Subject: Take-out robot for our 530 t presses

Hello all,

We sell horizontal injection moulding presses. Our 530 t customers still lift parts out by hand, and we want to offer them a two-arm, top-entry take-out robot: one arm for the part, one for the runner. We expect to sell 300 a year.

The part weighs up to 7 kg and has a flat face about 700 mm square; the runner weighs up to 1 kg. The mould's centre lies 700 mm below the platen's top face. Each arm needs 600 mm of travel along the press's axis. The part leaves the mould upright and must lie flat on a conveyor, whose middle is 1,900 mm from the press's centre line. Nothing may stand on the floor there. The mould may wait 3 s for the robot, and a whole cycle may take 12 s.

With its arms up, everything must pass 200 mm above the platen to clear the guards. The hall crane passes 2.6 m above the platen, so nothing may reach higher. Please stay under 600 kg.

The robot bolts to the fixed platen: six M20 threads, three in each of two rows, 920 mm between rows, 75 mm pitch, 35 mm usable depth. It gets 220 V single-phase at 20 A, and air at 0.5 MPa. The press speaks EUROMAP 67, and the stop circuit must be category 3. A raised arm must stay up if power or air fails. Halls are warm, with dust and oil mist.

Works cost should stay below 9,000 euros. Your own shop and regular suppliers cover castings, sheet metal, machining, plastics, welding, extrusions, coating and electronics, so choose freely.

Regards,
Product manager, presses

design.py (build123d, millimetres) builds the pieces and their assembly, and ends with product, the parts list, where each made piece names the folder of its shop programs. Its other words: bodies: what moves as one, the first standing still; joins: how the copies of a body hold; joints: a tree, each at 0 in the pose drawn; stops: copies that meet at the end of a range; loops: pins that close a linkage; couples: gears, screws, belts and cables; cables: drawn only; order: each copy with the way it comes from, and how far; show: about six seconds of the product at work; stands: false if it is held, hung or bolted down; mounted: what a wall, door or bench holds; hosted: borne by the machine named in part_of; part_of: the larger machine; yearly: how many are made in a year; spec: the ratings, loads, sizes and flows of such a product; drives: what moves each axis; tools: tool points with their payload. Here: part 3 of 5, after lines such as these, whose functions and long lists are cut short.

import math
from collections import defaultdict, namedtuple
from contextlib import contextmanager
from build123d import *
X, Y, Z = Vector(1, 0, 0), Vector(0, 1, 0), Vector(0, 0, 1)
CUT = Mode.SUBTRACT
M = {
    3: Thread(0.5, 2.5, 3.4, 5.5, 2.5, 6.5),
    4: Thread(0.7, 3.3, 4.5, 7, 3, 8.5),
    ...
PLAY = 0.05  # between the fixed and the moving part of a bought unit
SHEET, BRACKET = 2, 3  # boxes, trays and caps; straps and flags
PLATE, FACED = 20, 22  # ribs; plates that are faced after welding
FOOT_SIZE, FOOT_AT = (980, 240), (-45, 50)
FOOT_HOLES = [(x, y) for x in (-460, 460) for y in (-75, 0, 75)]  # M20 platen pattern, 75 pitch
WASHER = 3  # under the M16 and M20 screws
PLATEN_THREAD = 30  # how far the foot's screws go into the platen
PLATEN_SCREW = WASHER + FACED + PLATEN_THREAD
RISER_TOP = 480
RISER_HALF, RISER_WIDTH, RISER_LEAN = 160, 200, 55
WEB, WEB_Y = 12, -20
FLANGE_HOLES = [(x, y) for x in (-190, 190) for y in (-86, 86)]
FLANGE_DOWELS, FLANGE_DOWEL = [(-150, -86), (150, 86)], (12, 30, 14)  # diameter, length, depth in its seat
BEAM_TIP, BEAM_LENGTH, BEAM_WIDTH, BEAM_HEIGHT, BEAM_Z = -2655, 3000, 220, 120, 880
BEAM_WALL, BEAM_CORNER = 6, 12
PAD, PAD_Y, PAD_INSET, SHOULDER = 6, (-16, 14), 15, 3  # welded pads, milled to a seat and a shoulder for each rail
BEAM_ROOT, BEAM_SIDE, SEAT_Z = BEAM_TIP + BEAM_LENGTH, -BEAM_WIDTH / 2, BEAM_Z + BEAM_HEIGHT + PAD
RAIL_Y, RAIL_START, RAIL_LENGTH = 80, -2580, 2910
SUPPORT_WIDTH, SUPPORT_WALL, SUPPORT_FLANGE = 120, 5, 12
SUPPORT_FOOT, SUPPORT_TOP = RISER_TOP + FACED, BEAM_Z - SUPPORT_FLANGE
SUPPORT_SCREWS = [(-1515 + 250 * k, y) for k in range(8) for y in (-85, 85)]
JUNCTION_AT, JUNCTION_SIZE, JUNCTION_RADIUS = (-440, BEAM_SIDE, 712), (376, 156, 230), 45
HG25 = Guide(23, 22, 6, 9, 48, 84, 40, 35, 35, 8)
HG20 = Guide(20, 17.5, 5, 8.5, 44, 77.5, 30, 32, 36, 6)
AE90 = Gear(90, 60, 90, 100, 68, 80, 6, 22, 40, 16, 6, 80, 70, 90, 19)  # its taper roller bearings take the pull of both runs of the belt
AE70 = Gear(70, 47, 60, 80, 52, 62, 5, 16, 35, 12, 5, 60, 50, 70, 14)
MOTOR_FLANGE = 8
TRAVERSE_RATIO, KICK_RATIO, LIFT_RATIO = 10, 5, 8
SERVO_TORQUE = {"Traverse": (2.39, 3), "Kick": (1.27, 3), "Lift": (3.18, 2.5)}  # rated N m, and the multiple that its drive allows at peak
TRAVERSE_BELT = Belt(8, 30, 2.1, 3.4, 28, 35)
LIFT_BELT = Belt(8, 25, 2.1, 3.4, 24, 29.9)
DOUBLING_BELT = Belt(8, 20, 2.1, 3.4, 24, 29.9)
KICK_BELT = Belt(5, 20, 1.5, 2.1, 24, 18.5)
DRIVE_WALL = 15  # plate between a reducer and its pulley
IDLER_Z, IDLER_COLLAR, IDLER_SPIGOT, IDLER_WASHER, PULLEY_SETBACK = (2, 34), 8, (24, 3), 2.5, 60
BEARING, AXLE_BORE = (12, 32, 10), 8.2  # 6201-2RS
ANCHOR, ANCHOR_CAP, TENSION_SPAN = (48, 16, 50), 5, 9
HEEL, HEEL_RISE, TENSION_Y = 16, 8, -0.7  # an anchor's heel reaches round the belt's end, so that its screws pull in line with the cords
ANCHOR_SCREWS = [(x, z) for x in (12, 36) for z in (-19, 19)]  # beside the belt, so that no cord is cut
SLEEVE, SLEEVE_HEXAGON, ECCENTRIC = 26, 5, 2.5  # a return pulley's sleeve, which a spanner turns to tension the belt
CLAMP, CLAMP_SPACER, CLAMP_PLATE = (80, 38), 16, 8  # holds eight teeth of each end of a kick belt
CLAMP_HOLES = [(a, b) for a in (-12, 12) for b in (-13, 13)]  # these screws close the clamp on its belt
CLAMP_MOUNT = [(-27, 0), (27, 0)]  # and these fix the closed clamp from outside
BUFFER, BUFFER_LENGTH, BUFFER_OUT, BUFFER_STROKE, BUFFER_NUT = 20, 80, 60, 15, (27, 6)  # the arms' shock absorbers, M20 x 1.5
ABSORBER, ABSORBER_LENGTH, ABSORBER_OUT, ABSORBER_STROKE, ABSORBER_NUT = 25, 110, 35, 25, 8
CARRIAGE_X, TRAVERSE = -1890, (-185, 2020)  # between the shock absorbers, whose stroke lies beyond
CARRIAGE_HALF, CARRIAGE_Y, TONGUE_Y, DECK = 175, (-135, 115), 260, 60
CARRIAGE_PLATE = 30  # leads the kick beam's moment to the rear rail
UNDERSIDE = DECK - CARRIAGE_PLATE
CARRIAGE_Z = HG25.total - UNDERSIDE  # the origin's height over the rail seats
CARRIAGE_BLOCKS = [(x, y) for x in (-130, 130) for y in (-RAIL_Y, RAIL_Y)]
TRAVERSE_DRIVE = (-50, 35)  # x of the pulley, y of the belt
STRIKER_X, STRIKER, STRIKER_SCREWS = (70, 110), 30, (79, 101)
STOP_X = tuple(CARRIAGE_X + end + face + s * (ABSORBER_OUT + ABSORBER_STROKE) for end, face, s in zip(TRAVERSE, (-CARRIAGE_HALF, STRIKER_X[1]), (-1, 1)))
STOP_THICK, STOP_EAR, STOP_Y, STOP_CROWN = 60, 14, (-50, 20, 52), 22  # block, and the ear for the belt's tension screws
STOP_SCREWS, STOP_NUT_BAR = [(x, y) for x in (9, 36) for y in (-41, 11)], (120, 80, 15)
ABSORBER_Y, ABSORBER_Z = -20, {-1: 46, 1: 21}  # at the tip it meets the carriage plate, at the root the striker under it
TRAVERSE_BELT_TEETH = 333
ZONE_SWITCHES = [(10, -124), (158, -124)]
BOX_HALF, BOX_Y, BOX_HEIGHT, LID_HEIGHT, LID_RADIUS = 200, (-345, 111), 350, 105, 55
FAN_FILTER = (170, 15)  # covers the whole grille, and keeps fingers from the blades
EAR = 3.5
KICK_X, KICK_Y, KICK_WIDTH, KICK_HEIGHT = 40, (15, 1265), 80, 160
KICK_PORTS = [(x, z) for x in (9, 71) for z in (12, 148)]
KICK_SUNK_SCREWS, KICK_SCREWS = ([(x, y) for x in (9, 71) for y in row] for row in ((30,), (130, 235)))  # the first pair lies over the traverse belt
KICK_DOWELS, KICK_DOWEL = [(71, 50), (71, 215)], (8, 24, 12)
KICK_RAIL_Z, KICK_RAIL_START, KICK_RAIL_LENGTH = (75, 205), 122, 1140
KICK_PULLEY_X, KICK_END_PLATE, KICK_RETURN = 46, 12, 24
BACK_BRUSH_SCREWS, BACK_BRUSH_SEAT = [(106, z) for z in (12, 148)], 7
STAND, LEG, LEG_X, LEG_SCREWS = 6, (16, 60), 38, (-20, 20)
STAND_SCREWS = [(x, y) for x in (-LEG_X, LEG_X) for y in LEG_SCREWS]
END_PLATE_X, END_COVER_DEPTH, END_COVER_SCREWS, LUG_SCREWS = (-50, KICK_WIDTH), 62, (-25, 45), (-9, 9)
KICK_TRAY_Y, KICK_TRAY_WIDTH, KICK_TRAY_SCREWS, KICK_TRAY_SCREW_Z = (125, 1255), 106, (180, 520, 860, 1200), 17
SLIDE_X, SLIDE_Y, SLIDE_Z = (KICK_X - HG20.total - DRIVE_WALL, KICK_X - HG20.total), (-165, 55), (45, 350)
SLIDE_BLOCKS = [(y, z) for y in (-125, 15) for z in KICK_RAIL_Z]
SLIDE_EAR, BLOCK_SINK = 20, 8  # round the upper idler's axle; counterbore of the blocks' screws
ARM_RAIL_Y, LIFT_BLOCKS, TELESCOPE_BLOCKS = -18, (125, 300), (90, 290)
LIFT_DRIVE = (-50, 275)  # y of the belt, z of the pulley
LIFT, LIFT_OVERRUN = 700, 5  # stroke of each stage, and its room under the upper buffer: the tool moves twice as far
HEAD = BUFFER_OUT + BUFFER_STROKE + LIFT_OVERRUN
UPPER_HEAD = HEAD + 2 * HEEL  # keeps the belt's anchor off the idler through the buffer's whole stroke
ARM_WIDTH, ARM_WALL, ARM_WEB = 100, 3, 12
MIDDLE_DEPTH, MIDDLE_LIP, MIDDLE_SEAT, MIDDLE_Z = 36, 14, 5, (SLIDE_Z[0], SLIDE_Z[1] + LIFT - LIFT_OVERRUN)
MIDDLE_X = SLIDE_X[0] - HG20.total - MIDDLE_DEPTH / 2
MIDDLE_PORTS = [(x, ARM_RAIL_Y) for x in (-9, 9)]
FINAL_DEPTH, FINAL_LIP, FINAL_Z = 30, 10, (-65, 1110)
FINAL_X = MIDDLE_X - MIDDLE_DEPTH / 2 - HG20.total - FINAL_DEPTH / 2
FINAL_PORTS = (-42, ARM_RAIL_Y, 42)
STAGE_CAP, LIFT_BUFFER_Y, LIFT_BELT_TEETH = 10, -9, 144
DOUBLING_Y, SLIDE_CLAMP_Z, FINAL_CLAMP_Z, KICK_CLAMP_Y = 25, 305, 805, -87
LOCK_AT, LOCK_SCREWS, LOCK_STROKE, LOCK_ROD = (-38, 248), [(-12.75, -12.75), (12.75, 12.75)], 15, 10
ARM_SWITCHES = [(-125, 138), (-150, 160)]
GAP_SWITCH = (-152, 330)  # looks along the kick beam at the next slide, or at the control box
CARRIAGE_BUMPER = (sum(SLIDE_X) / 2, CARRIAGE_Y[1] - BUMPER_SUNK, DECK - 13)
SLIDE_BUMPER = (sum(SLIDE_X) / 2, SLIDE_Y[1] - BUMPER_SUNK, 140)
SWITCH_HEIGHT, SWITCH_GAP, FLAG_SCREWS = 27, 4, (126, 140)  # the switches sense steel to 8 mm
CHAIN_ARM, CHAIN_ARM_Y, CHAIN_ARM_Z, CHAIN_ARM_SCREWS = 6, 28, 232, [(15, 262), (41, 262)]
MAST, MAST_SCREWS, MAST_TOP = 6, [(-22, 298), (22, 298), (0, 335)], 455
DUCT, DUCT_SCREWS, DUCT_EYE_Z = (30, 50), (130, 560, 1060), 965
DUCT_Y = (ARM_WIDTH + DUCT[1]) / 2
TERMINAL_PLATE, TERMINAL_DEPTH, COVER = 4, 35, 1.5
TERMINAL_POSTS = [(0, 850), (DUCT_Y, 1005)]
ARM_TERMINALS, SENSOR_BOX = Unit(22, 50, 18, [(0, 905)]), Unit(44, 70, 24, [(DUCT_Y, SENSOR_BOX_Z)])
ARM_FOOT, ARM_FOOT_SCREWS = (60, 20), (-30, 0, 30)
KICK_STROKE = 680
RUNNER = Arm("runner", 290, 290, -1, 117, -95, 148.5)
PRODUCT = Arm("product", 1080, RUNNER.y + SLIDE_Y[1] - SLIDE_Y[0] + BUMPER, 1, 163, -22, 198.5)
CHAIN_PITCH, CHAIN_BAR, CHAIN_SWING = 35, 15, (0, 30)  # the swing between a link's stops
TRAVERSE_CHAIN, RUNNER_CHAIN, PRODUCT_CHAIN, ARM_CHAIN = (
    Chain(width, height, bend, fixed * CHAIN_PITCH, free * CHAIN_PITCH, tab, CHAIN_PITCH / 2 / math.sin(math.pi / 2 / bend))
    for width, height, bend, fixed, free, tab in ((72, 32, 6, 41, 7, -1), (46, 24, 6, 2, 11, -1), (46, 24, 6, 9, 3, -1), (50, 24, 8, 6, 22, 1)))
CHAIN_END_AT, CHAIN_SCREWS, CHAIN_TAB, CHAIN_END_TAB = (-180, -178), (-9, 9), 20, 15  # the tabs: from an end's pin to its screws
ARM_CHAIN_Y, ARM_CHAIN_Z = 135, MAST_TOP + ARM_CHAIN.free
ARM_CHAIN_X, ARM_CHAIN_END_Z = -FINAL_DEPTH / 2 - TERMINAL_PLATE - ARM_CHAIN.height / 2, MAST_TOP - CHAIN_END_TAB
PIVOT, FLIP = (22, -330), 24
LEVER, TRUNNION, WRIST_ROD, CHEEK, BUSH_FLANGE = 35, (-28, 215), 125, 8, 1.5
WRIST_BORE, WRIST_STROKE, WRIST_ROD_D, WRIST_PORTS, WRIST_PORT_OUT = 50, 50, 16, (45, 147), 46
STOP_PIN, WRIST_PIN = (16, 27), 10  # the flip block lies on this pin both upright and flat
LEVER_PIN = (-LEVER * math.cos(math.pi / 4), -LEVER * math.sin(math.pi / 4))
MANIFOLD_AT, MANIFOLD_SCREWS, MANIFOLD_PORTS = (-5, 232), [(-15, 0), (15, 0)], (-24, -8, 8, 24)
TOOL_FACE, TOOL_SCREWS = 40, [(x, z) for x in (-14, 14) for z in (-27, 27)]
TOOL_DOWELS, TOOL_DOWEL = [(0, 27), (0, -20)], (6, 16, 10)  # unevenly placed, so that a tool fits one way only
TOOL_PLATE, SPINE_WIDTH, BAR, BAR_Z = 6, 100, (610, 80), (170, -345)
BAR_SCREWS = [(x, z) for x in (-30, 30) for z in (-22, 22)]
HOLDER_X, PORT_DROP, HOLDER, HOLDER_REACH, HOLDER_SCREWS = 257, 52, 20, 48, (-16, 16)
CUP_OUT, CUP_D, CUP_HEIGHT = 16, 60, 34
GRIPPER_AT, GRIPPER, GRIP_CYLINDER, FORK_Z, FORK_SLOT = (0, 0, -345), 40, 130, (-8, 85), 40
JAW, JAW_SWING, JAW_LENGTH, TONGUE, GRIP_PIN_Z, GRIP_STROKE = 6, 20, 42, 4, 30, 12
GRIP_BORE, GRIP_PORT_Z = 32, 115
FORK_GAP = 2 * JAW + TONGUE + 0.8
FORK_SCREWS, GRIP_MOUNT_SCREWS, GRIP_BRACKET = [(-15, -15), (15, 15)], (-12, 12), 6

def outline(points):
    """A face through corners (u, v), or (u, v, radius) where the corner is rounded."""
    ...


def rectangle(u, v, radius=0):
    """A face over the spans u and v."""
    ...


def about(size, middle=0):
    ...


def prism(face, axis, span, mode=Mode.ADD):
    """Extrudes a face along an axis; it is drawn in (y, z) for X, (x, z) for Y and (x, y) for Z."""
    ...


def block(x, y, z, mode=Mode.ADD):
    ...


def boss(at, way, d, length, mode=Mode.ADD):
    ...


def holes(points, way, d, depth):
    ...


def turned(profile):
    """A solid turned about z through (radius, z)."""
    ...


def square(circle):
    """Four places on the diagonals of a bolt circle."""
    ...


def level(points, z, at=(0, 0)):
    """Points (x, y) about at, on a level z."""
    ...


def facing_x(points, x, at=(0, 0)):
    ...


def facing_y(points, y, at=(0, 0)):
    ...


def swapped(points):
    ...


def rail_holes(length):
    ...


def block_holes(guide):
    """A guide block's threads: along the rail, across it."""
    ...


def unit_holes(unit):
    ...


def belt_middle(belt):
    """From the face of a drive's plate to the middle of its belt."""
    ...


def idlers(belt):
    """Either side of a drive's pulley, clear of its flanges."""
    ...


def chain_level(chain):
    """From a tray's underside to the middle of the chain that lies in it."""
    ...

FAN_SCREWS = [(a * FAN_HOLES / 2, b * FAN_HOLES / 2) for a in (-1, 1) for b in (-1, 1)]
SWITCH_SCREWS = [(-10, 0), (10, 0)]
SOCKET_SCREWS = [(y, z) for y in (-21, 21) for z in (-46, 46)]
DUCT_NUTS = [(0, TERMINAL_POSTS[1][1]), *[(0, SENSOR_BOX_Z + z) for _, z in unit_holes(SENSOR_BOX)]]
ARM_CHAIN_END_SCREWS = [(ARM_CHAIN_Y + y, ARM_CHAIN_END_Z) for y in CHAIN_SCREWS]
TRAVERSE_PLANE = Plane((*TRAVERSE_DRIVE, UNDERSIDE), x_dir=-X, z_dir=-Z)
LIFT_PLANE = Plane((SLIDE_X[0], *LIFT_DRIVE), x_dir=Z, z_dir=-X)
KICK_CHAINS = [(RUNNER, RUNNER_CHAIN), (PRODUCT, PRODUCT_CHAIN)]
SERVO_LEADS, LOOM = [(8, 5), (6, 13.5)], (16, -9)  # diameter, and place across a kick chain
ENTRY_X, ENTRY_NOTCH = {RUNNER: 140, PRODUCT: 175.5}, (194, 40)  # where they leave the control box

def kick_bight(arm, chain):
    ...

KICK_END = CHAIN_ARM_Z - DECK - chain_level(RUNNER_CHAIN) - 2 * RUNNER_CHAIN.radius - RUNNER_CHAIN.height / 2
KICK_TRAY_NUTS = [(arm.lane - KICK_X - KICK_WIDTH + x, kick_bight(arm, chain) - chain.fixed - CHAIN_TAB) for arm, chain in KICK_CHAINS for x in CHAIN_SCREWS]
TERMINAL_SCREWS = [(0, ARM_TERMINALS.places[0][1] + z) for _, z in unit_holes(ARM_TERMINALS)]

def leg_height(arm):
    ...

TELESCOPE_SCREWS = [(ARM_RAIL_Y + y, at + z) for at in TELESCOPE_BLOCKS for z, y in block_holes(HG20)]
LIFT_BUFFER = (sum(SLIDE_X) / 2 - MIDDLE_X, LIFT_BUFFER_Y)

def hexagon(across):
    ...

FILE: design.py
def make_entry_grommet():
    """Fills the notch in the box's back, and grips the cables of both arms."""
    (x, z), beam, wall = ENTRY_NOTCH, KICK_X + KICK_WIDTH + 1, BOX_Y[1]
    with BuildPart() as part:
        for more, foot, span in ((0.7, SHEET, (wall - 2, wall)), (0, 0, (wall, wall + SHEET)), (4, 0, (wall + SHEET, wall + 10))):
            prism(outline([(beam, foot), (x + more, foot), (x + more, z + more, 3), (beam, z + more)]), Y, span)
        for middle in ENTRY_X.values():
            for d, offset in (*SERVO_LEADS, LOOM):
                holes([(middle + offset, wall - 2, chain_level(RUNNER_CHAIN))], Y, d, 12)
    return part.part


def make_earth_lug():
    with BuildPart() as part:
        boss((0, 0, 0), Z, 9, 1.5)
        block((6, 18), about(5), (0, 5))
        block((0, 6), about(5), (0, 1.5))
        holes([(0, 0, 0)], Z, 4.3, 1.5)
    return part.part


def make_earth_stud():
    """Only the stud is welded, and masked for coating. Lug, washer and nut go on afterwards, but are drawn as one with it"""
    nut = hexagon(10)
    with BuildPart() as part:
        boss((0, 0, 0), Z, 6, 14)
        boss((0, 0, 0), Z, 12, 5)
        prism(nut, Z, (5, 10))
    return part.part


def make_cable_gland():
    nut = hexagon(20)
    with BuildPart() as part:
        add(turned([(5, -9), (8, -9), (8, 0), (9.5, 0), (9.5, 24, 4), (5, 24)]))
        for span in ((0, 5), (9, 18)):
            prism(nut, Z, span)
        holes([(0, 0, 0)], Z, 10, 24)
    return part.part


def make_duct_plug():
    with BuildPart() as part:
        prism(rectangle(about(DUCT[0]), about(DUCT[1]), SHEET), Z, (0, 3))
        block(*[about(size - 2 * SHEET + 0.06) for size in DUCT], (-12, 0))
        block(*[about(size - 4 * SHEET) for size in DUCT], (-12, 0), CUT)
    return part.part


def make_tube_plug():
    with BuildPart() as part:
        add(turned([(0, -12), (3.07, -12), (3.07, 0), (4.5, 0), (4.5, 10, 1), (0, 10)]))
    return part.part


def make_main_switch():
    with BuildPart() as part:
        block(about(26), about(34), (0, 2))
        block(about(22), about(30), (-24, 0))
        prism(outline([(-12, 2), (12, 2), (12, 8), (0, 4), (-12, 4)]), X, about(18))
        prism(outline([(-15.6, -SHEET), (15.6, -SHEET), (15, -9), (-15, -9)]), X, about(8))
    return part.part


def make_press_socket():
    with BuildPart() as part:
        prism(rectangle(about(56), about(102), 4), Z, (0, 4))
        prism(rectangle(about(56), about(82), 5), Z, (0, 28))
        prism(rectangle(about(46), about(72), 3), Z, (-18, 0))
        prism(rectangle(about(48), about(74), 3), Z, (20, 28), CUT)
        holes([(x, 7 * y, 20) for x in (-18, -12, -6, 6, 12, 18) for y in range(-4, 5) if abs(x) != 12 or abs(y) < 4], -Z, 2.5, 6)
        holes(level(SOCKET_SCREWS, 0), Z, M[4].clear, 4)
    return part.part


def make_pendant_socket():
    nut = hexagon(26)
    with BuildPart() as part:
        prism(nut, Z, (0, 5))
        add(turned([(0, -10), (10, -10), (10, 0), (11.5, 0), (11.5, 22), (9.5, 22), (9.5, 14), (0, 14)]))
        holes([Vector(r, 0, 14).rotate(Axis.Z, 360 * k / count) for r, count in ((0, 1), (3.5, 6), (7, 12)) for k in range(count)], -Z, 1.5, 6)
    return part.part


def make_tube_manifold():
    """Four push-in bulkhead fittings on a bracket; x points out of the cheek. Their bores are left off"""
    with BuildPart() as part:
        block((0, 2), about(48), (-30, 8))
        block((0, 24), about(64), (-42, -24))
        for y in MANIFOLD_PORTS:
            boss((14, y, -58), Z, 13, 50)
        holes([(0, y, 0) for y, _ in MANIFOLD_SCREWS], X, M[4].clear, 2)
    return part.part


def make_lock_cylinder():
    with BuildPart() as part:
        prism(rectangle(about(36), about(36), 4), Z, (-42, 0))
        holes([(0, 0, 0)], -Z, LOCK_ROD + PLAY, 12)
        holes([(0, 0, -12)], -Z, 20, LOCK_STROKE + 8)
        holes(level(LOCK_SCREWS, 0), -Z, M[4].clear, 42)
    return part.part


def make_lock_rod():
    with BuildPart() as part:
        boss((0, 0, -20 - LOCK_STROKE), Z, 20 - PLAY, 8)
        boss((0, 0, -20 - LOCK_STROKE), Z, LOCK_ROD, 60 + LOCK_STROKE)
    return part.part


def wrist_span(flip):
    """From the cylinder's trunnion to the lever's pin, with the tool so far from upright."""
    return Vector(0, *LEVER_PIN).rotate(Axis.X, -flip) - Vector(0, *TRUNNION)


def make_wrist_cylinder():
    """The rear eye lies on the x axis and the rod leaves toward +z. Each port has a throttle for the air that leaves it."""
    barrel, spare = WRIST_BORE / 2 + 2, (WRIST_STROKE - wrist_span(0).length + wrist_span(90).length) / 2
    with BuildPart() as part:
        boss((0.2 - ARM_FOOT[0] / 2, 0, 0), X, 20, ARM_FOOT[0] - 0.4)
        block(about(20), about(18), (0, 30))
        add(turned([(0, 25), (barrel + 2, 25), (barrel + 2, 60), (barrel, 60), (barrel, 135), (barrel + 2, 135), (barrel + 2, 160), (14, 160), (14, 168), (0, 168)]))
        for z in WRIST_PORTS:
            boss((0, 0, z), Y, 12, WRIST_PORT_OUT)
            boss((0, WRIST_PORT_OUT - 8, z), X, 8, 20)
        holes([(-ARM_FOOT[0] / 2, 0, 0)], X, WRIST_PIN + PLAY, ARM_FOOT[0])
        holes([(0, 0, wrist_span(90).length - WRIST_ROD - spare)], Z, WRIST_BORE, WRIST_STROKE + 20)
        holes([(0, 0, 168)], -Z, WRIST_ROD_D + PLAY, 70)
    return part.part


def make_wrist_rod():
    """The eye lies on the x axis."""
    with BuildPart() as part:
        boss((0, 0, -WRIST_ROD), Z, WRIST_BORE - PLAY, 20)
        boss((0, 0, -WRIST_ROD), Z, WRIST_ROD_D, WRIST_ROD)
        boss((-8.5, 0, 0), X, 22, 17)
        holes([(-8.5, 0, 0)], X, WRIST_PIN + PLAY, 17)
    return part.part


def make_flange_bush():
    with BuildPart() as part:
        add(turned([(6.02, -BUSH_FLANGE), (11, -BUSH_FLANGE), (11, 0), (8.02, 0), (8.02, CHEEK), (6.02, CHEEK)]))
    return part.part


def make_grip_cylinder():
    """Two corners are relieved for the screws of its front flange."""
    with BuildPart() as part:
        prism(rectangle(about(GRIPPER), about(GRIPPER), 4), Z, (0, GRIP_CYLINDER))
        for x, y in FORK_SCREWS:
            prism(rectangle(about(18, x * 4 / 3), about(18, y * 4 / 3), 4), Z, (10, GRIP_CYLINDER), CUT)
        holes(level(FORK_SCREWS, 0), Z, M[4].clear, 10)
        holes([(0, 0, 0)], Z, 10 + PLAY, 50)
        holes([(0, 0, 50)], Z, GRIP_BORE, GRIP_STROKE + 12)
        boss((0, 0, GRIP_PORT_Z), -X, 10, GRIPPER / 2 + 16)
        holes([(0, y, GRIP_CYLINDER) for y in GRIP_MOUNT_SCREWS], -Z, 5, 12)
    return part.part


def make_grip_rod():
    """Piston, rod and flat eye, drawn with the jaws open."""
    piston = FORK_Z[1] + 50 + GRIP_STROKE
    with BuildPart() as part:
        boss((0, 0, piston), Z, GRIP_BORE - PLAY, 12)
        boss((0, 0, piston), -Z, 10, piston - FORK_SLOT - GRIP_STROKE)
        block(about(9), about(TONGUE), (GRIP_PIN_Z - 6, FORK_SLOT + GRIP_STROKE))
        holes([(0, -TONGUE / 2, GRIP_PIN_Z)], Y, 5 + PLAY, TONGUE)
    return part.part


def make_cup_stem():
    nut = hexagon(17)
    with BuildPart() as part:
        prism(nut, Z, (0, 8))
        boss((0, 0, -6), Z, 10, 18)
        holes([(0, 0, -6)], Z, 4.4, 18)
    return part.part


def make_suction_cup():
    with BuildPart() as part:
        add(turned([(2.2, 12), (12, 12), (12, 15), (23, 20), (16, 26), (CUP_D / 2, CUP_HEIGHT), (CUP_D / 2 - 2.5, CUP_HEIGHT), (12, 26.5), (18, 20.5), (2.2, 16)]))
    return part.part


def make_port_plug():
    head = hexagon(17)
    with BuildPart() as part:
        prism(head, Z, (0, 10))
        boss((0, 0, 0), -Z, 10, 6)
    return part.part


def make_tee_fitting():
    nut = hexagon(13)
    with BuildPart() as part:
        prism(nut, Z, (0, 6))
        boss((0, 0, -8), Z, 8, 22)
        boss((-16, 0, 14), X, 12, 32)
        holes([(0, 0, -8)], Z, 4.4, 22)
        holes([(-16, 0, 14)], X, 6.1, 32)
    return part.part


# ---------------------------------------------------------------- where each copy goes, in the order of assembly

places, bodies, steps = defaultdict(list), defaultdict(list, frame=[]), [[]]
joins, joints, couples, stops, loops, drives, chains = [], [], [], [], [], [], {}


class Link:
    """A body, and the frame in which its copies are placed."""

    def __init__(self, body, frame=Location()):
        self.body, self.frame = body, frame

    def at(self, place, body=None):
        return Link(body or self.body, self.frame * place)

    def point(self, p=(0, 0, 0)):
        return [round(v, 3) for v in (self.frame * Pos(p)).position]

    def way(self, v):
        return [round(c, 6) for c in (self.frame * Pos(v)).position - self.frame.position]

    def copy(self, piece, place=Location()):
        places[piece].append(self.frame * place)
        bodies[self.body].append(f"{piece}-{len(places[piece])}")
        return bodies[self.body][-1]

    def step(self, names, way, travel=120):
        steps[-1].append({"put": names, "from": self.way(way), "travel": travel} if steps[-1] else {"put": names})

    def put(self, piece, place=Location(), way=Z, travel=120):
        name = self.copy(piece, place)
        self.step([name], way, travel)
        return name

    def screws(self, m, length, points, way, kind="Cap", travel=0):
        """Screws whose heads bear at these points and look that way. Each goes in with medium thread lock"""
        self.step([self.copy(f"{kind} screw M{m}x{length}", aimed(p, way)) for p in points], way, travel or length + 3)

    def weld_nuts(self, sheet, points, way):
        names = [self.copy("Weld nut", aimed(p, way)) for p in points]
        self.step(names, way, 8)
        join("weld", sheet, *names)

    def rivet_nuts(self, wall, points, way):
        names = [self.copy("Rivet nut", aimed(p, -way)) for p in points]
        self.step(names, way, 12)
        join("crimp", wall, *names)  # each is upset behind the wall

    def dowels(self, seat, dowel, points, way):
        """Dowels that are pressed home in a piece's blind seats."""
        d, length, depth = dowel
        names = [self.copy(f"Dowel {d}x{length}", aimed(Vector(p) - way * depth, way)) for p in points]
        self.step(names, way, length)
        join("press", seat, *names)

    def joint(self, name, kind, moves, axis, at=(0, 0, 0), **more):
        joints.append({"name": name, "type": kind, "on": self.body, "moves": moves, "at": self.point(at), "axis": self.way(axis), **more})
        return Link(moves, self.frame)

    def spindle(self, name):
        return self.joint(name, "hinge", name, Z)

    @contextmanager
    def bench(self, name, way, travel):
        """What is built inside goes in as one group."""
        steps.append([])
        yield
        built = steps.pop()
        steps[-1].append({"group": name, "steps": built})
        self.step(["@" + name], way, travel)


def aimed(at, z, x=None):
    return Plane(at, x_dir=x, z_dir=z).location


def join(kind, first, *others):
    joins.extend([first, other, kind] for other in others)


def thread_in(*names):
    steps[-1].append({"put": list(names), "in_place": "threaded"})


frame = Link("frame", Pos(0, 0, PLATEN_THREAD))
beam_top = frame.at(Pos(0, 0, SEAT_Z))
carriage = beam_top.at(Pos(CARRIAGE_X, 0, CARRIAGE_Z)).joint("traverse", "slide", "carriage", X, (0, 0, HG25.height - CARRIAGE_Z), range=list(TRAVERSE))
deck = carriage.at(Pos(0, 0, DECK))
kick_beam = deck.at(Pos(KICK_X, 0, 0))
slides, middles, finals = {}, {}, {}
for arm in (PRODUCT, RUNNER):
    clear = {"after": {"product kick": PRODUCT.inner + KICK_STROKE - PRODUCT.y}} if arm is RUNNER else {}
    slides[arm] = carriage.at(Pos(0, arm.y, 0)).joint(f"{arm.name} kick", "slide", f"{arm.name} slide", Y, (KICK_X - HG20.height, 0, sum(KICK_RAIL_Z) / 2),
                                                      range=[arm.inner - arm.y, arm.inner + KICK_STROKE - arm.y], **clear)
    middles[arm] = slides[arm].joint(f"{arm.name} vertical", "slide", f"{arm.name} middle stage", Z, (SLIDE_X[0] - 20, ARM_RAIL_Y, sum(LIFT_BLOCKS) / 2), range=[-LIFT, LIFT_OVERRUN])
    finals[arm] = middles[arm].joint(f"{arm.name} telescope", "slide", f"{arm.name} final stage", Z, (FINAL_X + 25, ARM_RAIL_Y, sum(TELESCOPE_BLOCKS) / 2), range=[-LIFT, LIFT_OVERRUN])
wrist = finals[PRODUCT].at(Pos(FINAL_X, *PIVOT))
# The controller lets the tool leave upright only while the arms stand 420 or more apart, so that it clears the runner's gripper
tool = wrist.joint("wrist flip", "hinge", "tool", -X, range=[-FLIP, 90 - FLIP]).at(Rot(-FLIP, 0, 0))
barrel = wrist.joint("wrist cylinder swing", "hinge", "wrist cylinder", X, (0, *TRUNNION)).at(aimed((0, *TRUNNION), wrist_span(FLIP), X))
gripper = finals[RUNNER].at(Pos(FINAL_X, 0, 0) * Pos(GRIPPER_AT))
junction = frame.at(Pos(JUNCTION_AT))


def build_stand():
    foot = frame.put("Riser foot", Pos(FOOT_AT))
    web = frame.put("Riser web", Pos(0, WEB_Y, FACED))
    ribs = [frame.put("Riser rib", Pos(s * (RISER_HALF - PLATE / 2), 0, FACED), X * s) for s in (1, -1)]
    gussets = [frame.put("Riser gusset", aimed((s * RISER_HALF, WEB_Y, FACED), Z, X * s), X * s) for s in (1, -1)]
    top = frame.put("Riser top", Pos(0, 0, RISER_TOP - FACED))
    for plate in (foot, top):  # MAG fillet welds
        join("weld", plate, web, *ribs, *gussets)
    for rib, gusset in zip(ribs, gussets):
        join("weld", rib, web, gusset)
    frame.step([frame.copy("Washer M20", Pos(p)) for p in level(FOOT_HOLES, FACED, FOOT_AT)], Z, 20)
    frame.screws(20, PLATEN_SCREW, level(FOOT_HOLES, FACED + WASHER, FOOT_AT), Z)
    frame.dowels(top, FLANGE_DOWEL, level(FLANGE_DOWELS, RISER_TOP), Z)
    with frame.bench("support", Z, 100):
        foot = frame.put("Support foot", Pos(0, 0, RISER_TOP))
        strips = [frame.put(piece, Pos(0, 0, SUPPORT_FOOT)) for piece in ("Support belly", "Support back")]
        sides = [frame.put("Support side", Pos(0, s * (SUPPORT_WIDTH - SUPPORT_WALL) / 2, SUPPORT_FOOT), Y * s) for s in (-1, 1)]
        top = frame.put("Support flange", Pos(0, 0, SUPPORT_TOP))
        for side in sides:
            join("weld", side, foot, top, *strips)
    frame.step([frame.copy("Washer M16", Pos(p)) for p in level(FLANGE_HOLES, SUPPORT_FOOT)], Z, 20)
    frame.screws(16, 45, level(FLANGE_HOLES, SUPPORT_FOOT + WASHER), Z)
    with frame.bench("beam", Z, 100):
        beam = frame.put("Traverse beam", Pos(0, 0, BEAM_Z))
        pads = [beam_top.put("Rail pad", aimed((RAIL_START + RAIL_LENGTH / 2, s * RAIL_Y, 0), Z, X * s)) for s in (-1, 1)]
        join("weld", beam, *pads)  # MAG stitches on both sides
    for _, y in SUPPORT_SCREWS[:2]:
        frame.put("Nut bar", Pos(0, y, BEAM_Z + BEAM_WALL), X, 1950)
    frame.screws(12, 35, level(SUPPORT_SCREWS, SUPPORT_TOP), -Z)
    for y in (-RAIL_Y, RAIL_Y):
        build_rail(beam_top.at(Pos(RAIL_START, y, 0)), "Traverse rail", HG25, RAIL_LENGTH)


def build_rail(link, piece, guide, length):
    link.put(piece, travel=40)
    link.screws(guide.screw, 25 if guide is HG25 else 20, [(x, 0, guide.height - guide.sink) for x in rail_holes(length)], Z)


def build_gear_motor(link, axis, kind, gear, ratio, belt, grip):
    """Reducer, pulley and servo; the link's origin lies on the reducer's face. Returns the pulley."""
    wheel, rotor = link.spindle(f"{axis} pulley"), link.spindle(f"{axis} rotor")
    parts = [link.copy(f"{kind} reducer"), wheel.copy(f"{kind} reducer output"), rotor.copy(f"{kind} reducer input")]
    link.step(parts, -Z, 50)
    link.screws(gear.screw, 16 if gear is AE90 else 12, level(square(gear.circle), grip), Z)
    pulley = wheel.put(f"{kind} pulley", Pos(0, 0, gear.collar), travel=40)
    wheel.put(f"Shaft washer M{gear.screw}", Pos(0, 0, gear.reach + 1), travel=20)
    wheel.screws(gear.screw, 16, [(0, 0, gear.reach + 3)], Z)
    motor = [link.copy(f"{kind} servo", Pos(0, 0, -gear.length)), rotor.copy(f"{kind} servo rotor", Pos(0, 0, -gear.length))]
    link.step(motor, -Z, 40)
    link.screws(gear.screw, 20, level(square(gear.motor_circle), -gear.length - MOTOR_FLANGE), -Z)
    couples.append({"follows": rotor.body, "drive": wheel.body, "ratio": ratio, "between": parts[:0:-1], "unit": True})
    # 3,000 rpm, 95% through the reducer
    lead, (torque, overload) = belt.teeth * belt.pitch / ratio, SERVO_TORQUE[kind]
    force = round(torque * 0.95 * 2000 * math.pi / lead)
    drives.append({"joint": axis, "by": motor, "rated": force, "peak": round(overload * force), "speed": round(50 * lead), "brake": kind == "Lift"})
    return pulley


def build_belt_drive(link, axis, kind, ratio, belt):
    """A pulley that climbs along an open belt between two idlers. Returns the pulley and the rollers."""
    pulley = build_gear_motor(link.at(aimed((0, -PULLEY_SETBACK, -DRIVE_WALL), Z, X if kind == "Traverse" else -Y)), axis, kind, AE90, ratio, belt, DRIVE_WALL - 6.5)
    rollers = []
    for letter, at in zip("AB", idlers(belt)):
        stud = link.at(Pos(at))
        idler = stud.spindle(f"{axis} idler {letter}")
        stud.put("Idler axle", travel=40)
        with stud.bench(idler.body, Z, 50):
            rollers.append(idler.put("Idler roller"))
            for z in (IDLER_COLLAR, IDLER_COLLAR + BEARING[2]):
                rings = [idler.copy("Idler bearing outer ring", Pos(0, 0, z)), stud.copy("Idler bearing inner ring", Pos(0, 0, z))]
                stud.step(rings, Z, 40)
                join("press", rings[0], rollers[-1])
        stud.put("Idler washer", Pos(0, 0, z + BEARING[2]), travel=20)
        stud.screws(8, 45, [(0, 0, z + BEARING[2] + IDLER_WASHER)], Z)
    return pulley, rollers


def build_open_belt(run, drive, axis, kind, belt, teeth, wheels):
    """Threads a belt through its drive and clamps an anchor on each end. run's origin lies midway along it."""
    length, (pulley, rollers) = teeth * belt.pitch, wheels
    ends = [run.at(Rot(0, turn, 0) * Pos(-length / 2, 0, 0)) for turn in (0, 180)]
    for end in ends:
        end.put("Belt anchor", way=-Y, travel=40)
    straight, wrap = run.copy(f"{kind} belt", Pos(-length / 2, 0, 0)), drive.copy(f"{kind} belt wrap", Pos(0, 0, belt_middle(belt)))
    thread_in(straight, wrap)
    for end in ends:
        join("clamp", end.put("Anchor cap", Pos(0, -belt.back, 0), -Y, 40), straight)
        end.screws(5, 20, facing_y(ANCHOR_SCREWS, -belt.back - ANCHOR_CAP), -Y)
    for letter, roller in zip("AB", rollers):
        couples.append({"follows": f"{axis} idler {letter}", "drive": axis, "between": [roller, straight], "friction": True})
    couples.append({"follows": f"{axis} pulley", "drive": axis, "between": [pulley, straight], "belt": wrap, "ratio": degrees_per_mm(belt)})


def degrees_per_mm(belt):
    return round(360 / (belt.teeth * belt.pitch), 4)


def tension_belt(run, wall, screw):
    """Hangs each anchor on two screws, whose heads bear so far from the belt's middle."""
    for turn in (0, 180):
        run.at(Rot(0, turn, 0)).screws(6, screw, [(-wall, TENSION_Y, s * TENSION_SPAN) for s in (-1, 1)], -X)

def build_return_pulley(link, name, kind, screw):
    wheel = link.spindle(name).copy(f"{kind} return pulley", Pos(0, 0, 1))
    link.step([link.copy(f"{kind} return sleeve"), wheel], Z, 40)
    link.screws(8, screw, [(ECCENTRIC, 0, SLEEVE + SLEEVE_HEXAGON)], Z)
    return wheel


def build_clamp(link, kind, belt, path):
    """Closes a clamp on a belt that runs along x, while both lie in the open. Its toothed plate comes in behind the belt along the path."""
    plate = link.copy(f"{kind} clamp plate", Pos(0, 0, CLAMP_SPACER + belt.back))
    steps[-1].append({"put": [plate], "path": path})
    link.put("Clamp spacer", way=-Z, travel=30)
    link.screws(4, 20, level(CLAMP_HOLES, 4.5), -Z)
    return plate


def build_unit(link, piece, unit, screw=8):
    """Screws gear to a wall that looks along the link's z."""
    for at in unit.places:
        link.put(piece, Pos(at), travel=unit.depth + 10)
        link.screws(4, screw, level(unit_holes(unit), EAR, at), Z, "Button")


def chain_pins(chain, shift=0):
    """The pins from the fixed end on. As drawn the bend lies about the origin, with the fixed run below and both runs toward +x; shift moves it that way."""
    pins = []
    for k in range((chain.fixed + chain.free) // CHAIN_PITCH + chain.bend + 1):
        past = k - (chain.fixed - shift) / CHAIN_PITCH
        bent_by = min(max(past, 0), chain.bend)
        angle = math.pi * bent_by / chain.bend
        pins.append((shift + abs(past - bent_by) * CHAIN_PITCH - chain.radius * math.sin(angle), 0, -chain.radius * math.cos(angle)))
    return pins


def chain_bends(chain, shift=0):
    """The angle at each pin."""
    pins = chain_pins(chain, shift)
    headings = [0, *(math.degrees(math.atan2(b[2] - a[2], a[0] - b[0])) for a, b in zip(pins, pins[1:]))]
    return [b - a for a, b in zip(headings, headings[1:])]


def build_chain(fixed, kind, chain, axis, share):
    """Lays a chain from its anchor to its end bracket, whose studs take the last link's eyes. The bend moves by this share of the axis's travel.

    All links are alike, and swing freely between their stops."""
    link, links = fixed.at(Pos(chain.fixed + CHAIN_PITCH, 0, -chain.radius)), []
    thread_in(link.copy(f"{kind} chain anchor"))
    seat = -chain.radius + chain.tab * (chain.height / 2 - 2)
    fixed.screws(4, 10, [(chain.fixed + CHAIN_TAB, y, seat) for y in CHAIN_SCREWS], Z * -chain.tab, "Button")
    for k, bend in enumerate(chain_bends(chain), 1):
        name, swing = f"{axis} chain {k}", [round(end - bend, 2) for end in CHAIN_SWING]
        limp = k > chain.fixed / CHAIN_PITCH + chain.bend if chain is ARM_CHAIN else k <= chain.fixed / CHAIN_PITCH
        link = link.at(Pos(-CHAIN_PITCH, 0, 0) * Rot(0, bend, 0)).joint(name, "hinge", name, Y, **({"limp": True, "range": swing} if limp else {"slack": True}))
        thread_in(link.copy(f"{kind} chain link"))
        links.append(link)
    chains[axis] = chain, share, links


def build_carriage():
    drive = carriage.at(TRAVERSE_PLANE.location)
    with carriage.bench("carriage", -X, 1000):
        plate = carriage.put("Carriage plate")
        for arm, leg in ((RUNNER, "Short motor leg"), (PRODUCT, "Long motor leg")):
            foot = deck.at(Pos(KICK_PULLEY_X, arm.motor_y, 0))
            foot.step([foot.copy(leg, Pos(x, 0, 0)) for x in (-LEG_X, LEG_X)], Z, 20)
            foot.screws(6, 35, level(STAND_SCREWS, 6.5 - CARRIAGE_PLATE), -Z)
        for at in CARRIAGE_BLOCKS:
            carriage.put("Traverse block", Pos(*at, -CARRIAGE_Z), -Z, 40)
        carriage.screws(6, 30, [p for at in CARRIAGE_BLOCKS for p in level(block_holes(HG25), DECK - 6.5, at)], Z)
        for at in ZONE_SWITCHES:
            build_switch(carriage.at(aimed((*at, UNDERSIDE), -Z, X)))
        bumper = carriage.put("Bumper", aimed(CARRIAGE_BUMPER, Y), Y, 40)
        striker = carriage.put("Striker", Pos(0, ABSORBER_Y, UNDERSIDE), -Z, 20)
        carriage.screws(8, 45, [(x, ABSORBER_Y, UNDERSIDE - STRIKER) for x in STRIKER_SCREWS], -Z)
        kick_beam.dowels(plate, KICK_DOWEL, level(KICK_DOWELS, 0), Z)
        with kick_beam.bench("kick beam", Z, 50):
            kick_beam.put("Kick beam")
            for z in KICK_RAIL_Z:
                build_rail(kick_beam.at(aimed((0, KICK_RAIL_START, z - DECK), -X, Y)), "Kick rail", HG20, KICK_RAIL_LENGTH)
            kick_beam.put("Back brush", way=-X, travel=30)
            kick_beam.screws(4, 16, facing_x(BACK_BRUSH_SCREWS, -BACK_BRUSH_SEAT), -X, "Button")
        kick_beam.screws(8, 45, level(KICK_SCREWS, -CARRIAGE_PLATE), -Z)
        kick_beam.screws(8, 35, level(KICK_SUNK_SCREWS, 8.5 - CARRIAGE_PLATE), -Z)
        wheels = build_belt_drive(drive, "traverse", "Traverse", TRAVERSE_RATIO, TRAVERSE_BELT)
    run = beam_top.at(Pos(sum(STOP_X) / 2, TRAVERSE_DRIVE[1], HG25.total - belt_middle(TRAVERSE_BELT)))
    build_open_belt(run, drive, "traverse", "Traverse", TRAVERSE_BELT, TRAVERSE_BELT_TEETH, wheels)
    for x, s, end, piece, screw, struck in zip(STOP_X, (-1, 1), TRAVERSE, ("Stop block", "Root stop block"), (90, 65), (plate, striker)):
        stop, bar = beam_top.at(Pos(x, 0, 0)), -PAD - BEAM_WALL - STOP_NUT_BAR[2] / 2
        stop.put("Stop nut bar", aimed((0, 0, bar), Z * s, X * s), X * s, 450)
        stop.put(piece)
        stop.screws(8, screw, [(s * along, y, ABSORBER_Z[s] + STOP_CROWN) for along, y in STOP_SCREWS], Z)
        bore = stop.at(aimed((0, ABSORBER_Y, ABSORBER_Z[s]), X * -s, Y))
        stops.append({"joint": "traverse", "at": end, "between": [struck, bore.put("Shock absorber", Pos(0, 0, ABSORBER_OUT))]})
        bore.put("Absorber nut", travel=70)
    tension_belt(run, (STOP_X[1] - STOP_X[0]) / 2 + STOP_THICK, 30)
    return bumper


def build_switch(link, piece="Proximity switch"):
    link.put(piece, travel=30)
    link.screws(4, 30, level(SWITCH_SCREWS, SWITCH_HEIGHT - 4), Z)


def build_slide(arm):
    """Returns the plate and the lift drive's wheels."""
    slide, (front, back) = slides[arm], SLIDE_X
    lock = slide.at(aimed((back, *LOCK_AT), -X, Z))
    plate = slide.put("Slide plate")
    join("press", plate, lock.put("Lock bush", way=-Z, travel=50))
    for y, z in SLIDE_BLOCKS:
        slide.put("Guide block", aimed((KICK_X, y, z), -X, Y), X, 40)
    slide.screws(5, 12, [p for at in SLIDE_BLOCKS for p in facing_x(block_holes(HG20), front + BLOCK_SINK, at)], -X)
    wheels = build_belt_drive(slide.at(LIFT_PLANE.location), f"{arm.name} vertical", "Lift", LIFT_RATIO, LIFT_BELT)
    # Air holds the rod back; when it fails, the cylinder's spring pins the raised arm. Anywhere lower, the servo's brake holds it alone
    rod = lock.joint(f"{arm.name} lock", "slide", f"{arm.name} lock rod", Z, range=[0, LOCK_STROKE])
    parts = [lock.copy("Lock cylinder"), rod.copy("Lock rod")]
    lock.step(parts, -Z, 50)
    lock.screws(4, 55, level(LOCK_SCREWS, -42), -Z)
    stops.extend({"joint": f"{arm.name} lock", "at": end, "between": parts} for end in (0, LOCK_STROKE))
    drives.append({"joint": f"{arm.name} lock", "by": parts, "rated": 90, "peak": 100, "speed": 150})  # pulls with 118 N at 0.5 MPa, less its spring
    for at in ARM_SWITCHES:
        build_switch(slide.at(aimed((front, *at), -X, Z)))
    build_switch(slide.at(aimed((front, *GAP_SWITCH), -X, Z)), "Gap switch")
    slide.put("Chain arm", way=X, travel=40)
    slide.screws(5, 16, facing_x(CHAIN_ARM_SCREWS, back + CHAIN_ARM), X)
    return plate, wheels


def build_buffer(link):
    """Two nuts set a shock absorber in a stage cap. The link's origin lies midway through the cap, and its z looks at the slide."""
    buffer = link.put("Buffer", Pos(0, 0, STAGE_CAP / 2 + BUFFER_OUT), travel=30)
    for way in (Z, -Z):
        link.put("Buffer nut", aimed(way * STAGE_CAP / 2, way, X), way, BUFFER_LENGTH)
    return buffer


def build_stages(arm, plate):
    """The doubling belt is clamped to the slide on one side of the middle stage, and to the final stage on the other."""
    slide, middle, final = slides[arm], middles[arm].at(Pos(MIDDLE_X, 0, 0)), finals[arm].at(Pos(FINAL_X, 0, 0))
    axis, length = f"{arm.name} vertical", MIDDLE_Z[1] - MIDDLE_Z[0]
    middle.rivet_nuts(middle.put("Middle stage"), [(0, -ARM_WIDTH / 2, z) for z in FLAG_SCREWS], -Y)
    for z in TELESCOPE_BLOCKS:
        middle.put("Guide block", aimed((-MIDDLE_DEPTH / 2 - HG20.total, ARM_RAIL_Y, z), X, Z), -X, 40)
    middle.screws(5, 10, facing_x(TELESCOPE_SCREWS, MIDDLE_SEAT - MIDDLE_DEPTH / 2), X, travel=50)
    build_rail(middle.at(aimed((MIDDLE_DEPTH / 2, ARM_RAIL_Y, MIDDLE_Z[0]), X, Z)), "Arm rail", HG20, length)
    for z in LIFT_BLOCKS[::-1]:
        slide.put("Guide block", aimed((SLIDE_X[0] - HG20.total, ARM_RAIL_Y, z), X, Z), -Z, z + 20)
    returns = {}
    heads = (("lower", "Pulley block", HEAD, 110), ("upper", "Upper pulley block", UPPER_HEAD, 140))
    for z, s, end, (word, piece, height, screw) in zip(MIDDLE_Z, (-1, 1), (LIFT_OVERRUN, -LIFT), heads):
        head, name, cap = middle.at(Pos(0, 0, z + s * HEAD / 2)), f"{arm.name} {word} return", s * (height + (STAGE_CAP - HEAD) / 2)
        with head.bench(name, Z * s, 150):
            head.put(piece)
            returns[name] = build_return_pulley(head.at(aimed((0, DOUBLING_Y - SLEEVE / 2, 0), Y, X)), name, "Doubling", 45)
        with head.bench(f"{arm.name} {word} cap", Z * s, 150):
            head.put("Stage cap", Pos(0, 0, cap))
            stops.append({"joint": axis, "at": end, "between": [build_buffer(head.at(aimed((*LIFT_BUFFER, cap), Z * -s, Y))), plate]})
        head.screws(6, screw, level(MIDDLE_PORTS, cap + s * STAGE_CAP / 2), Z * s)  # class 12.9
    belt = middle.copy("Doubling belt", aimed((0, DOUBLING_Y, MIDDLE_Z[0] - HEAD / 2), Y, Z))
    thread_in(belt)
    on_slide, on_final = slide.at(aimed((SLIDE_X[0], DOUBLING_Y, SLIDE_CLAMP_Z), -X, Z)), final.at(aimed((FINAL_DEPTH / 2, DOUBLING_Y, FINAL_CLAMP_Z), X, Z))
    clamps = [build_clamp(link, "Doubling", DOUBLING_BELT, path) for link, path in ((on_final, [[0, -35, 0], [-30, 0, 0]]), (on_slide, [[0, 50, 0]]))]
    with final.bench(final.body, -Z, 1250):
        final.rivet_nuts(final.put("Final stage"), facing_x(TERMINAL_SCREWS + TERMINAL_POSTS[:1], -FINAL_DEPTH / 2), -X)
        build_rail(final.at(aimed((FINAL_DEPTH / 2, ARM_RAIL_Y, MIDDLE_Z[0]), X, Z)), "Arm rail", HG20, length)
    on_final.screws(5, 12, level(CLAMP_MOUNT, -ARM_WALL), -Z, travel=45)
    couples.extend({"follows": name, "drive": axis, "between": [wheel, belt], "friction": True} for name, wheel in returns.items())
    couples.append({"follows": f"{arm.name} telescope", "drive": axis, "between": clamps, "belt": belt, "ratio": 1})


def build_arm(arm):
    """The stages are built on the bench, and screwed to the slide from its back. Returns the slide's plate."""
    slide, back = slides[arm], SLIDE_X[1]
    plate, wheels = build_slide(arm)
    with slide.bench(f"{arm.name} stages", -X, 80):
        build_stages(arm, plate)
    slide.screws(5, 12, [p for z in LIFT_BLOCKS for p in facing_x(swapped(block_holes(HG20)), back - BLOCK_SINK, (ARM_RAIL_Y, z))], X)
    slide.screws(5, 20, facing_x(swapped(CLAMP_MOUNT), back - 5.5, (DOUBLING_Y, SLIDE_CLAMP_Z)), X)
    slide.put("Chain mast", aimed((back + MAST / 2, 0, 0), Z, X * arm.side), X, 40)
    slide.screws(5, 16, facing_x(MAST_SCREWS, back + MAST), X)
    low, high = MIDDLE_Z[0] - HEAD - STAGE_CAP, MIDDLE_Z[1] + UPPER_HEAD + STAGE_CAP
    run = middles[arm].at(aimed((SLIDE_X[0] - belt_middle(LIFT_BELT), LIFT_DRIVE[0], (low + high) / 2), -X, Z))
    build_open_belt(run, slide.at(LIFT_PLANE.location), f"{arm.name} vertical", "Lift", LIFT_BELT, LIFT_BELT_TEETH, wheels)
    tension_belt(run, (high - low) / 2, 25)
    return plate


def dress_arm(arm):
    """Foot, duct, terminals and chain."""
    final, s, face = finals[arm].at(Pos(FINAL_X, 0, 0)), arm.side, -FINAL_DEPTH / 2
    plate = face - TERMINAL_PLATE

    def sided(points):
        return [(s * y, z) for y, z in points]

    final.put("Arm foot", Pos(0, 0, FINAL_Z[0]), -Z, 30)
    final.screws(6, 30, [(0, y, FINAL_Z[0] - ARM_FOOT[1] + 6.5) for y in FINAL_PORTS], -Z)
    duct = final.put("Cable duct", aimed((0, s * DUCT_Y, 0), Z, X * s), -X, 40)
    join("press", duct, final.put("Duct plug", Pos(0, s * DUCT_Y, FINAL_Z[1]), travel=20))
    final.screws(5, 12, [(0, s * (ARM_WIDTH / 2 + SHEET), z) for z in DUCT_SCREWS], Y * s, travel=65)
    final.rivet_nuts(duct, facing_x(DUCT_NUTS, face, (s * DUCT_Y, 0)), -X)
    final.put("Terminal plate", aimed((face - TERMINAL_PLATE / 2, 0, 0), Z, X * s), -X, 20)
    for x, piece, unit, screw in ((plate, "Arm terminals", ARM_TERMINALS, 16), (face, "Sensor box", SENSOR_BOX, 10)):
        build_unit(final.at(aimed((x, 0, 0), -X, -Y)), piece, unit._replace(places=[(-y, z) for y, z in sided(unit.places)]), screw)
    slides[arm].put("Arm chain end", aimed((FINAL_X + ARM_CHAIN_X + 2 * ARM_CHAIN.radius, s * ARM_CHAIN_Y, MAST_TOP), -X, Z), X, 20)
    slides[arm].screws(4, 10, facing_x(sided(ARM_CHAIN_END_SCREWS), SLIDE_X[1]), -X, "Button")
    build_chain(final.at(aimed((ARM_CHAIN_X + ARM_CHAIN.radius, s * ARM_CHAIN_Y, ARM_CHAIN_Z), X, -Z)), "Arm", ARM_CHAIN, f"{arm.name} vertical", 1)
    final.step([final.copy("Cover post", aimed(p, -X)) for p in facing_x(sided(TERMINAL_POSTS), plate)], -X, 20)
    outside = plate - TERMINAL_DEPTH - COVER
    final.put(f"{arm.name.title()} terminal cover", aimed((outside, 0, 0), X, Y), -X, 50)
    final.screws(4, 8, facing_x(sided(TERMINAL_POSTS), outside), -X, "Button")


def build_kick(inner_bumper):
    clamps, pulleys, returns = {}, {}, {}
    for arm in (PRODUCT, RUNNER):
        top = deck.at(Pos(KICK_PULLEY_X, arm.motor_y, leg_height(arm)))
        with top.bench(f"{arm.name} kick drive", Z, 300):
            top.put("Kick motor plate")
            pulleys[arm] = build_gear_motor(top.at(aimed((0, 0, STAND), -Z, Y)), f"{arm.name} kick", "Kick", AE70, KICK_RATIO, KICK_BELT, STAND)
        top.screws(6, 16, level(STAND_SCREWS, STAND), Z)
    belts = {arm: carriage.copy(f"{arm.name.title()} kick belt", aimed((KICK_PULLEY_X, arm.motor_y, arm.belt_z), Z, Y)) for arm in (RUNNER, PRODUCT)}
    seats = {arm: slides[arm].at(aimed((SLIDE_X[1], KICK_CLAMP_Y, arm.belt_z), X, Y)) for arm in belts}
    for arm, s in ((RUNNER, 1), (PRODUCT, -1)):  # each belt's ends are joined in the open, and its slack bight hangs out of the beam
        thread_in(belts[arm])
        clamps[arm] = build_clamp(seats[arm], "Kick", KICK_BELT, [[0, 0, 30], [-40, 0, 0]] if s > 0 else [[0, KICK_Y[1] - arm.y - KICK_CLAMP_Y, 0]])
    for arm, beyond in ((RUNNER, "Slide plate-2"), (PRODUCT, "Kick end plate-1")):
        with carriage.bench(f"{arm.name} arm", Y, KICK_Y[1] - arm.y + 200):
            plate = build_arm(arm)
        seats[arm].screws(5, 20, level(CLAMP_MOUNT, 5.5 - DRIVE_WALL), -Z, travel=160)
        middles[arm].put("Arm flag", Pos(MIDDLE_X, 0, 0), -X, 110)
        middles[arm].screws(4, 10, [(MIDDLE_X, -ARM_WIDTH / 2 - BRACKET, z) for z in FLAG_SCREWS], -Y, "Button")
        dress_arm(arm)
        bumper = slides[arm].put("Bumper", aimed(SLIDE_BUMPER, Y), Y, 40)
        stops.append({"joint": f"{arm.name} kick", "at": arm.inner - arm.y, "between": [plate, inner_bumper]})
        stops.append({"joint": f"{arm.name} kick", "at": arm.inner + KICK_STROKE - arm.y, "between": [bumper, beyond]})
        inner_bumper = bumper
    end = kick_beam.at(Pos(0, KICK_Y[1], 0))
    lug = end.at(Pos(KICK_PULLEY_X - KICK_X, KICK_END_PLATE, KICK_HEIGHT / 2))
    with end.bench("kick end", Y, 50):
        plate = end.put("Kick end plate")
        join("press", plate, *[end.put("End brush", Pos(KICK_PULLEY_X - KICK_X, 0, arm.belt_z - DECK), -Y, 20) for arm in (RUNNER, PRODUCT)])
        lug.put("Return lug", way=Y, travel=20)
        lug.screws(6, 16, [(x, 6.5 - KICK_END_PLATE, 0) for x in LUG_SCREWS], -Y)
        for arm, s in ((RUNNER, -1), (PRODUCT, 1)):
            seat = aimed((0, KICK_RETURN, arm.belt_z - DECK - KICK_HEIGHT / 2 - s * SLEEVE / 2), Z * s, X)
            returns[arm] = build_return_pulley(lug.at(seat), f"{arm.name} kick return", "Kick", 40)
    end.screws(6, 25, facing_y(KICK_PORTS, KICK_END_PLATE), Y)
    for arm in (RUNNER, PRODUCT):
        axis, belt = f"{arm.name} kick", belts[arm]
        couples.append({"follows": f"{axis} pulley", "drive": axis, "between": [pulleys[arm], clamps[arm]], "belt": belt, "ratio": degrees_per_mm(KICK_BELT)})
        couples.append({"follows": f"{axis} return", "drive": f"{axis} pulley", "between": [returns[arm], pulleys[arm]], "belt": belt})
    end.put("Kick end cover", aimed((0, END_COVER_DEPTH, 0), -Y, X), Y, 80)
    for z, way in ((-COVER, -Z), (KICK_HEIGHT + COVER, Z)):
        end.screws(4, 8, [(x, KICK_END_PLATE / 2, z) for x in END_COVER_SCREWS], way, "Button")
    with kick_beam.bench("kick tray", X, 50):
        kick_beam.weld_nuts(kick_beam.put("Kick tray", Pos(KICK_WIDTH, 0, 0)), level(KICK_TRAY_NUTS, 0, (KICK_WIDTH, 0)), -Z)
    kick_beam.screws(5, 10, [(KICK_WIDTH + SHEET, y, KICK_TRAY_SCREW_Z) for y in KICK_TRAY_SCREWS], X, "Button")
    for arm, chain in KICK_CHAINS:
        slides[arm].put("Kick chain end", aimed((arm.lane, CHAIN_ARM_Y + CHAIN_END_TAB, CHAIN_ARM_Z - KICK_END - chain.height / 2), -Z, Y), -Z, 30)
        slides[arm].screws(4, 16, [(arm.lane + x, CHAIN_ARM_Y, CHAIN_ARM_Z + CHAIN_ARM) for x in CHAIN_SCREWS], Z, "Button")
        build_chain(deck.at(aimed((arm.lane, kick_bight(arm, chain), chain_level(chain) + chain.radius), Z, -Y)), "Kick", chain, f"{arm.name} kick", -0.5)


def build_wrist():
    """An air cylinder hangs between the cheeks and works the flip block's lever."""
    span, half = wrist_span(FLIP), ARM_FOOT[0] / 2
    rod = barrel.joint("wrist piston", "slide", "wrist rod", Z, (0, 0, 150), range=[round(wrist_span(a).length - span.length, 2) for a in (90, 0)])
    with wrist.bench("wrist", -Z, 60):
        flip = tool.put("Flip block")
        tool.dowels(flip, TOOL_DOWEL, facing_y(TOOL_DOWELS[:1], TOOL_FACE), Y)
        join("press", flip, tool.put("Diamond pin", aimed(facing_y(TOOL_DOWELS, TOOL_FACE - TOOL_DOWEL[2])[1], Y, X), Y, 20))
        tool.put("Flip pin", Rot(0, 90, 0), X, 80)
        tool.put("Set screw", aimed((0, -11, 0), -Y), -Y, 40)
        cylinder = [barrel.copy("Wrist cylinder"), rod.copy("Wrist rod", Pos(0, 0, span.length))]
        barrel.step(cylinder, -Z, 80)
        join("press", tool.put("Lever pin", aimed((-27.5, *LEVER_PIN), X), X, 60), flip)
        pins = [wrist.put(piece, aimed((-37.5, *at), X), X, 80) for piece, at in (("Trunnion pin", TRUNNION), ("Stop pin", STOP_PIN))]
        for s, word in ((-1, "left"), (1, "right")):
            with wrist.bench(f"{word} cheek", X * s, 30):
                cheek = wrist.put("Wrist cheek", Pos(s * (half + CHEEK / 2), 0, 0))
                join("press", cheek, *pins, wrist.put("Flange bush", aimed((s * half, 0, 0), X * s), X * -s, 20))
    for s in (-1, 1):
        finals[PRODUCT].screws(6, 20, [(FINAL_X + s * (half + CHEEK), y, FINAL_Z[0] - ARM_FOOT[1] / 2) for y in ARM_FOOT_SCREWS], X * s)
    wrist.put("Tube manifold", aimed((-half - CHEEK, *MANIFOLD_AT), Z, -X), -X, 20)
    wrist.screws(4, 8, facing_x(MANIFOLD_SCREWS, -half - CHEEK - 2, MANIFOLD_AT), -X, "Button")
    loops.append({"between": [rod.body, tool.body], "at": tool.point((0, *LEVER_PIN)), "axis": [1, 0, 0]})
    stops.extend({"joint": "wrist flip", "at": end - FLIP, "between": [flip, pins[1]]} for end in (0, 90))
    drives.append({"joint": "wrist flip", "by": cylinder, "rated": 21, "peak": 30, "speed": 180})
    tool.put("Tool spine", Pos(0, TOOL_FACE, 0), Y, 20)
    tool.screws(6, 16, facing_y(TOOL_SCREWS, TOOL_FACE + TOOL_PLATE), Y)
    for z in BAR_Z:
        bar = tool.at(Pos(0, TOOL_FACE + TOOL_PLATE, z))
        bar.put("Tool bar", way=Y, travel=20)
        bar.screws(5, 12, facing_y(BAR_SCREWS, TOOL_PLATE), Y)
        for s, holder in ((-1, "Left cup holder"), (1, "Cup holder")):
            corner = bar.at(Pos(s * HOLDER_X, TOOL_PLATE + HOLDER / 2, 0))
            corner.put(holder, way=Y, travel=20)
            corner.screws(6, 20, [(0, -TOOL_PLATE - HOLDER / 2, at) for at in HOLDER_SCREWS], -Y)
            seat = aimed((s * CUP_OUT, HOLDER / 2, 0), Y)  # stem, plugs and tee go in with thread sealant
            corner.step([corner.copy("Cup stem", seat), corner.copy("Suction cup", seat)], Y, 20)
            corner.put("Port plug", aimed((0, -HOLDER / 2, -PORT_DROP), -Y), -Y, 20)
            corner.put("Sealing plug", aimed((s * CUP_OUT, 0, -PORT_DROP - 12), -Z), -Z, 20)
            tee = corner.put("Tee fitting", aimed((s * HOLDER_REACH, 0, -PORT_DROP), X * s, Z), X * s, 20)
            if z < 0:  # the fitting's collet and seal grip the plug
                join("press", tee, corner.put("Tube plug", aimed((s * (HOLDER_REACH + 14), 0, -PORT_DROP - 16), -Z), -Z, 20))


def build_gripper():
    """The piston's cross pin runs in the slanted slots of two crossed jaws."""
    mount = finals[RUNNER].at(Pos(FINAL_X, 0, FINAL_Z[0]))
    rod = gripper.joint("grip", "slide", "grip rod", -Z, (0, 0, FORK_Z[1]), range=[0, GRIP_STROKE])
    with gripper.bench("gripper", -Z, 60):
        cylinder = [gripper.copy("Grip cylinder", Pos(0, 0, FORK_Z[1])), rod.copy("Grip rod")]
        fork = gripper.put("Gripper fork")
        gripper.step(cylinder, Z, 80)
        gripper.screws(4, 20, level(FORK_SCREWS, FORK_Z[1] + 10), Z)
        for s, word in ((1, "right"), (-1, "left")):
            jaw = gripper.joint(f"{word} jaw", "hinge", f"{word} jaw", Y * s).at(aimed((0, 0, 0), Z, X * s) * Rot(0, -JAW_SWING, 0))
            gripper.step([jaw.copy("Gripper jaw")], X * s, 60)
            slot = Vector(0, 0, GRIP_PIN_Z).rotate(Axis.Y, JAW_SWING) - Z * (GRIP_PIN_Z - GRIP_STROKE)
            loops.append({"type": "slot", "between": [jaw.body, rod.body], "at": gripper.point((0, 0, GRIP_PIN_Z)), "axis": [0, 1, 0], "along": jaw.way(slot.normalized())})
        rod.put("Cross pin", aimed((0, -8, GRIP_PIN_Z), Y), Y, 40)
        for s in (-1, 1):
            gripper.put("Pin keeper screw", aimed((0, s * (FORK_GAP / 2 + 10), GRIP_PIN_Z), Y * s), Y * s, 15)
        join("press", gripper.put("Jaw pin", aimed((0, -GRIPPER / 2, 0), Y), Y, 50), fork)
        mount.put("Gripper bracket", travel=20)
        gripper.screws(5, 16, [(0, y, FORK_Z[1] + GRIP_CYLINDER + GRIP_BRACKET) for y in GRIP_MOUNT_SCREWS], Z)
    mount.screws(6, 16, [(ARM_FOOT[0] / 2 + GRIP_BRACKET, y, -ARM_FOOT[1] / 2) for y in ARM_FOOT_SCREWS], X)
    stops.extend({"joint": "grip", "at": end, "between": cylinder} for end in (0, GRIP_STROKE))
    drives.append({"joint": "grip", "by": cylinder, "rated": 350, "peak": 375, "speed": 120})  # pushes with 402 N at 0.5 MPa, less its spring


def build_fan(wall, way):
    wall.put("Fan filter", way=way, travel=230)
    wall.put("Fan", Pos(0, 0, FAN_FILTER[1]), way, 230)
    wall.screws(4, 25, level(FAN_SCREWS, -SHEET), -Z, "Button")
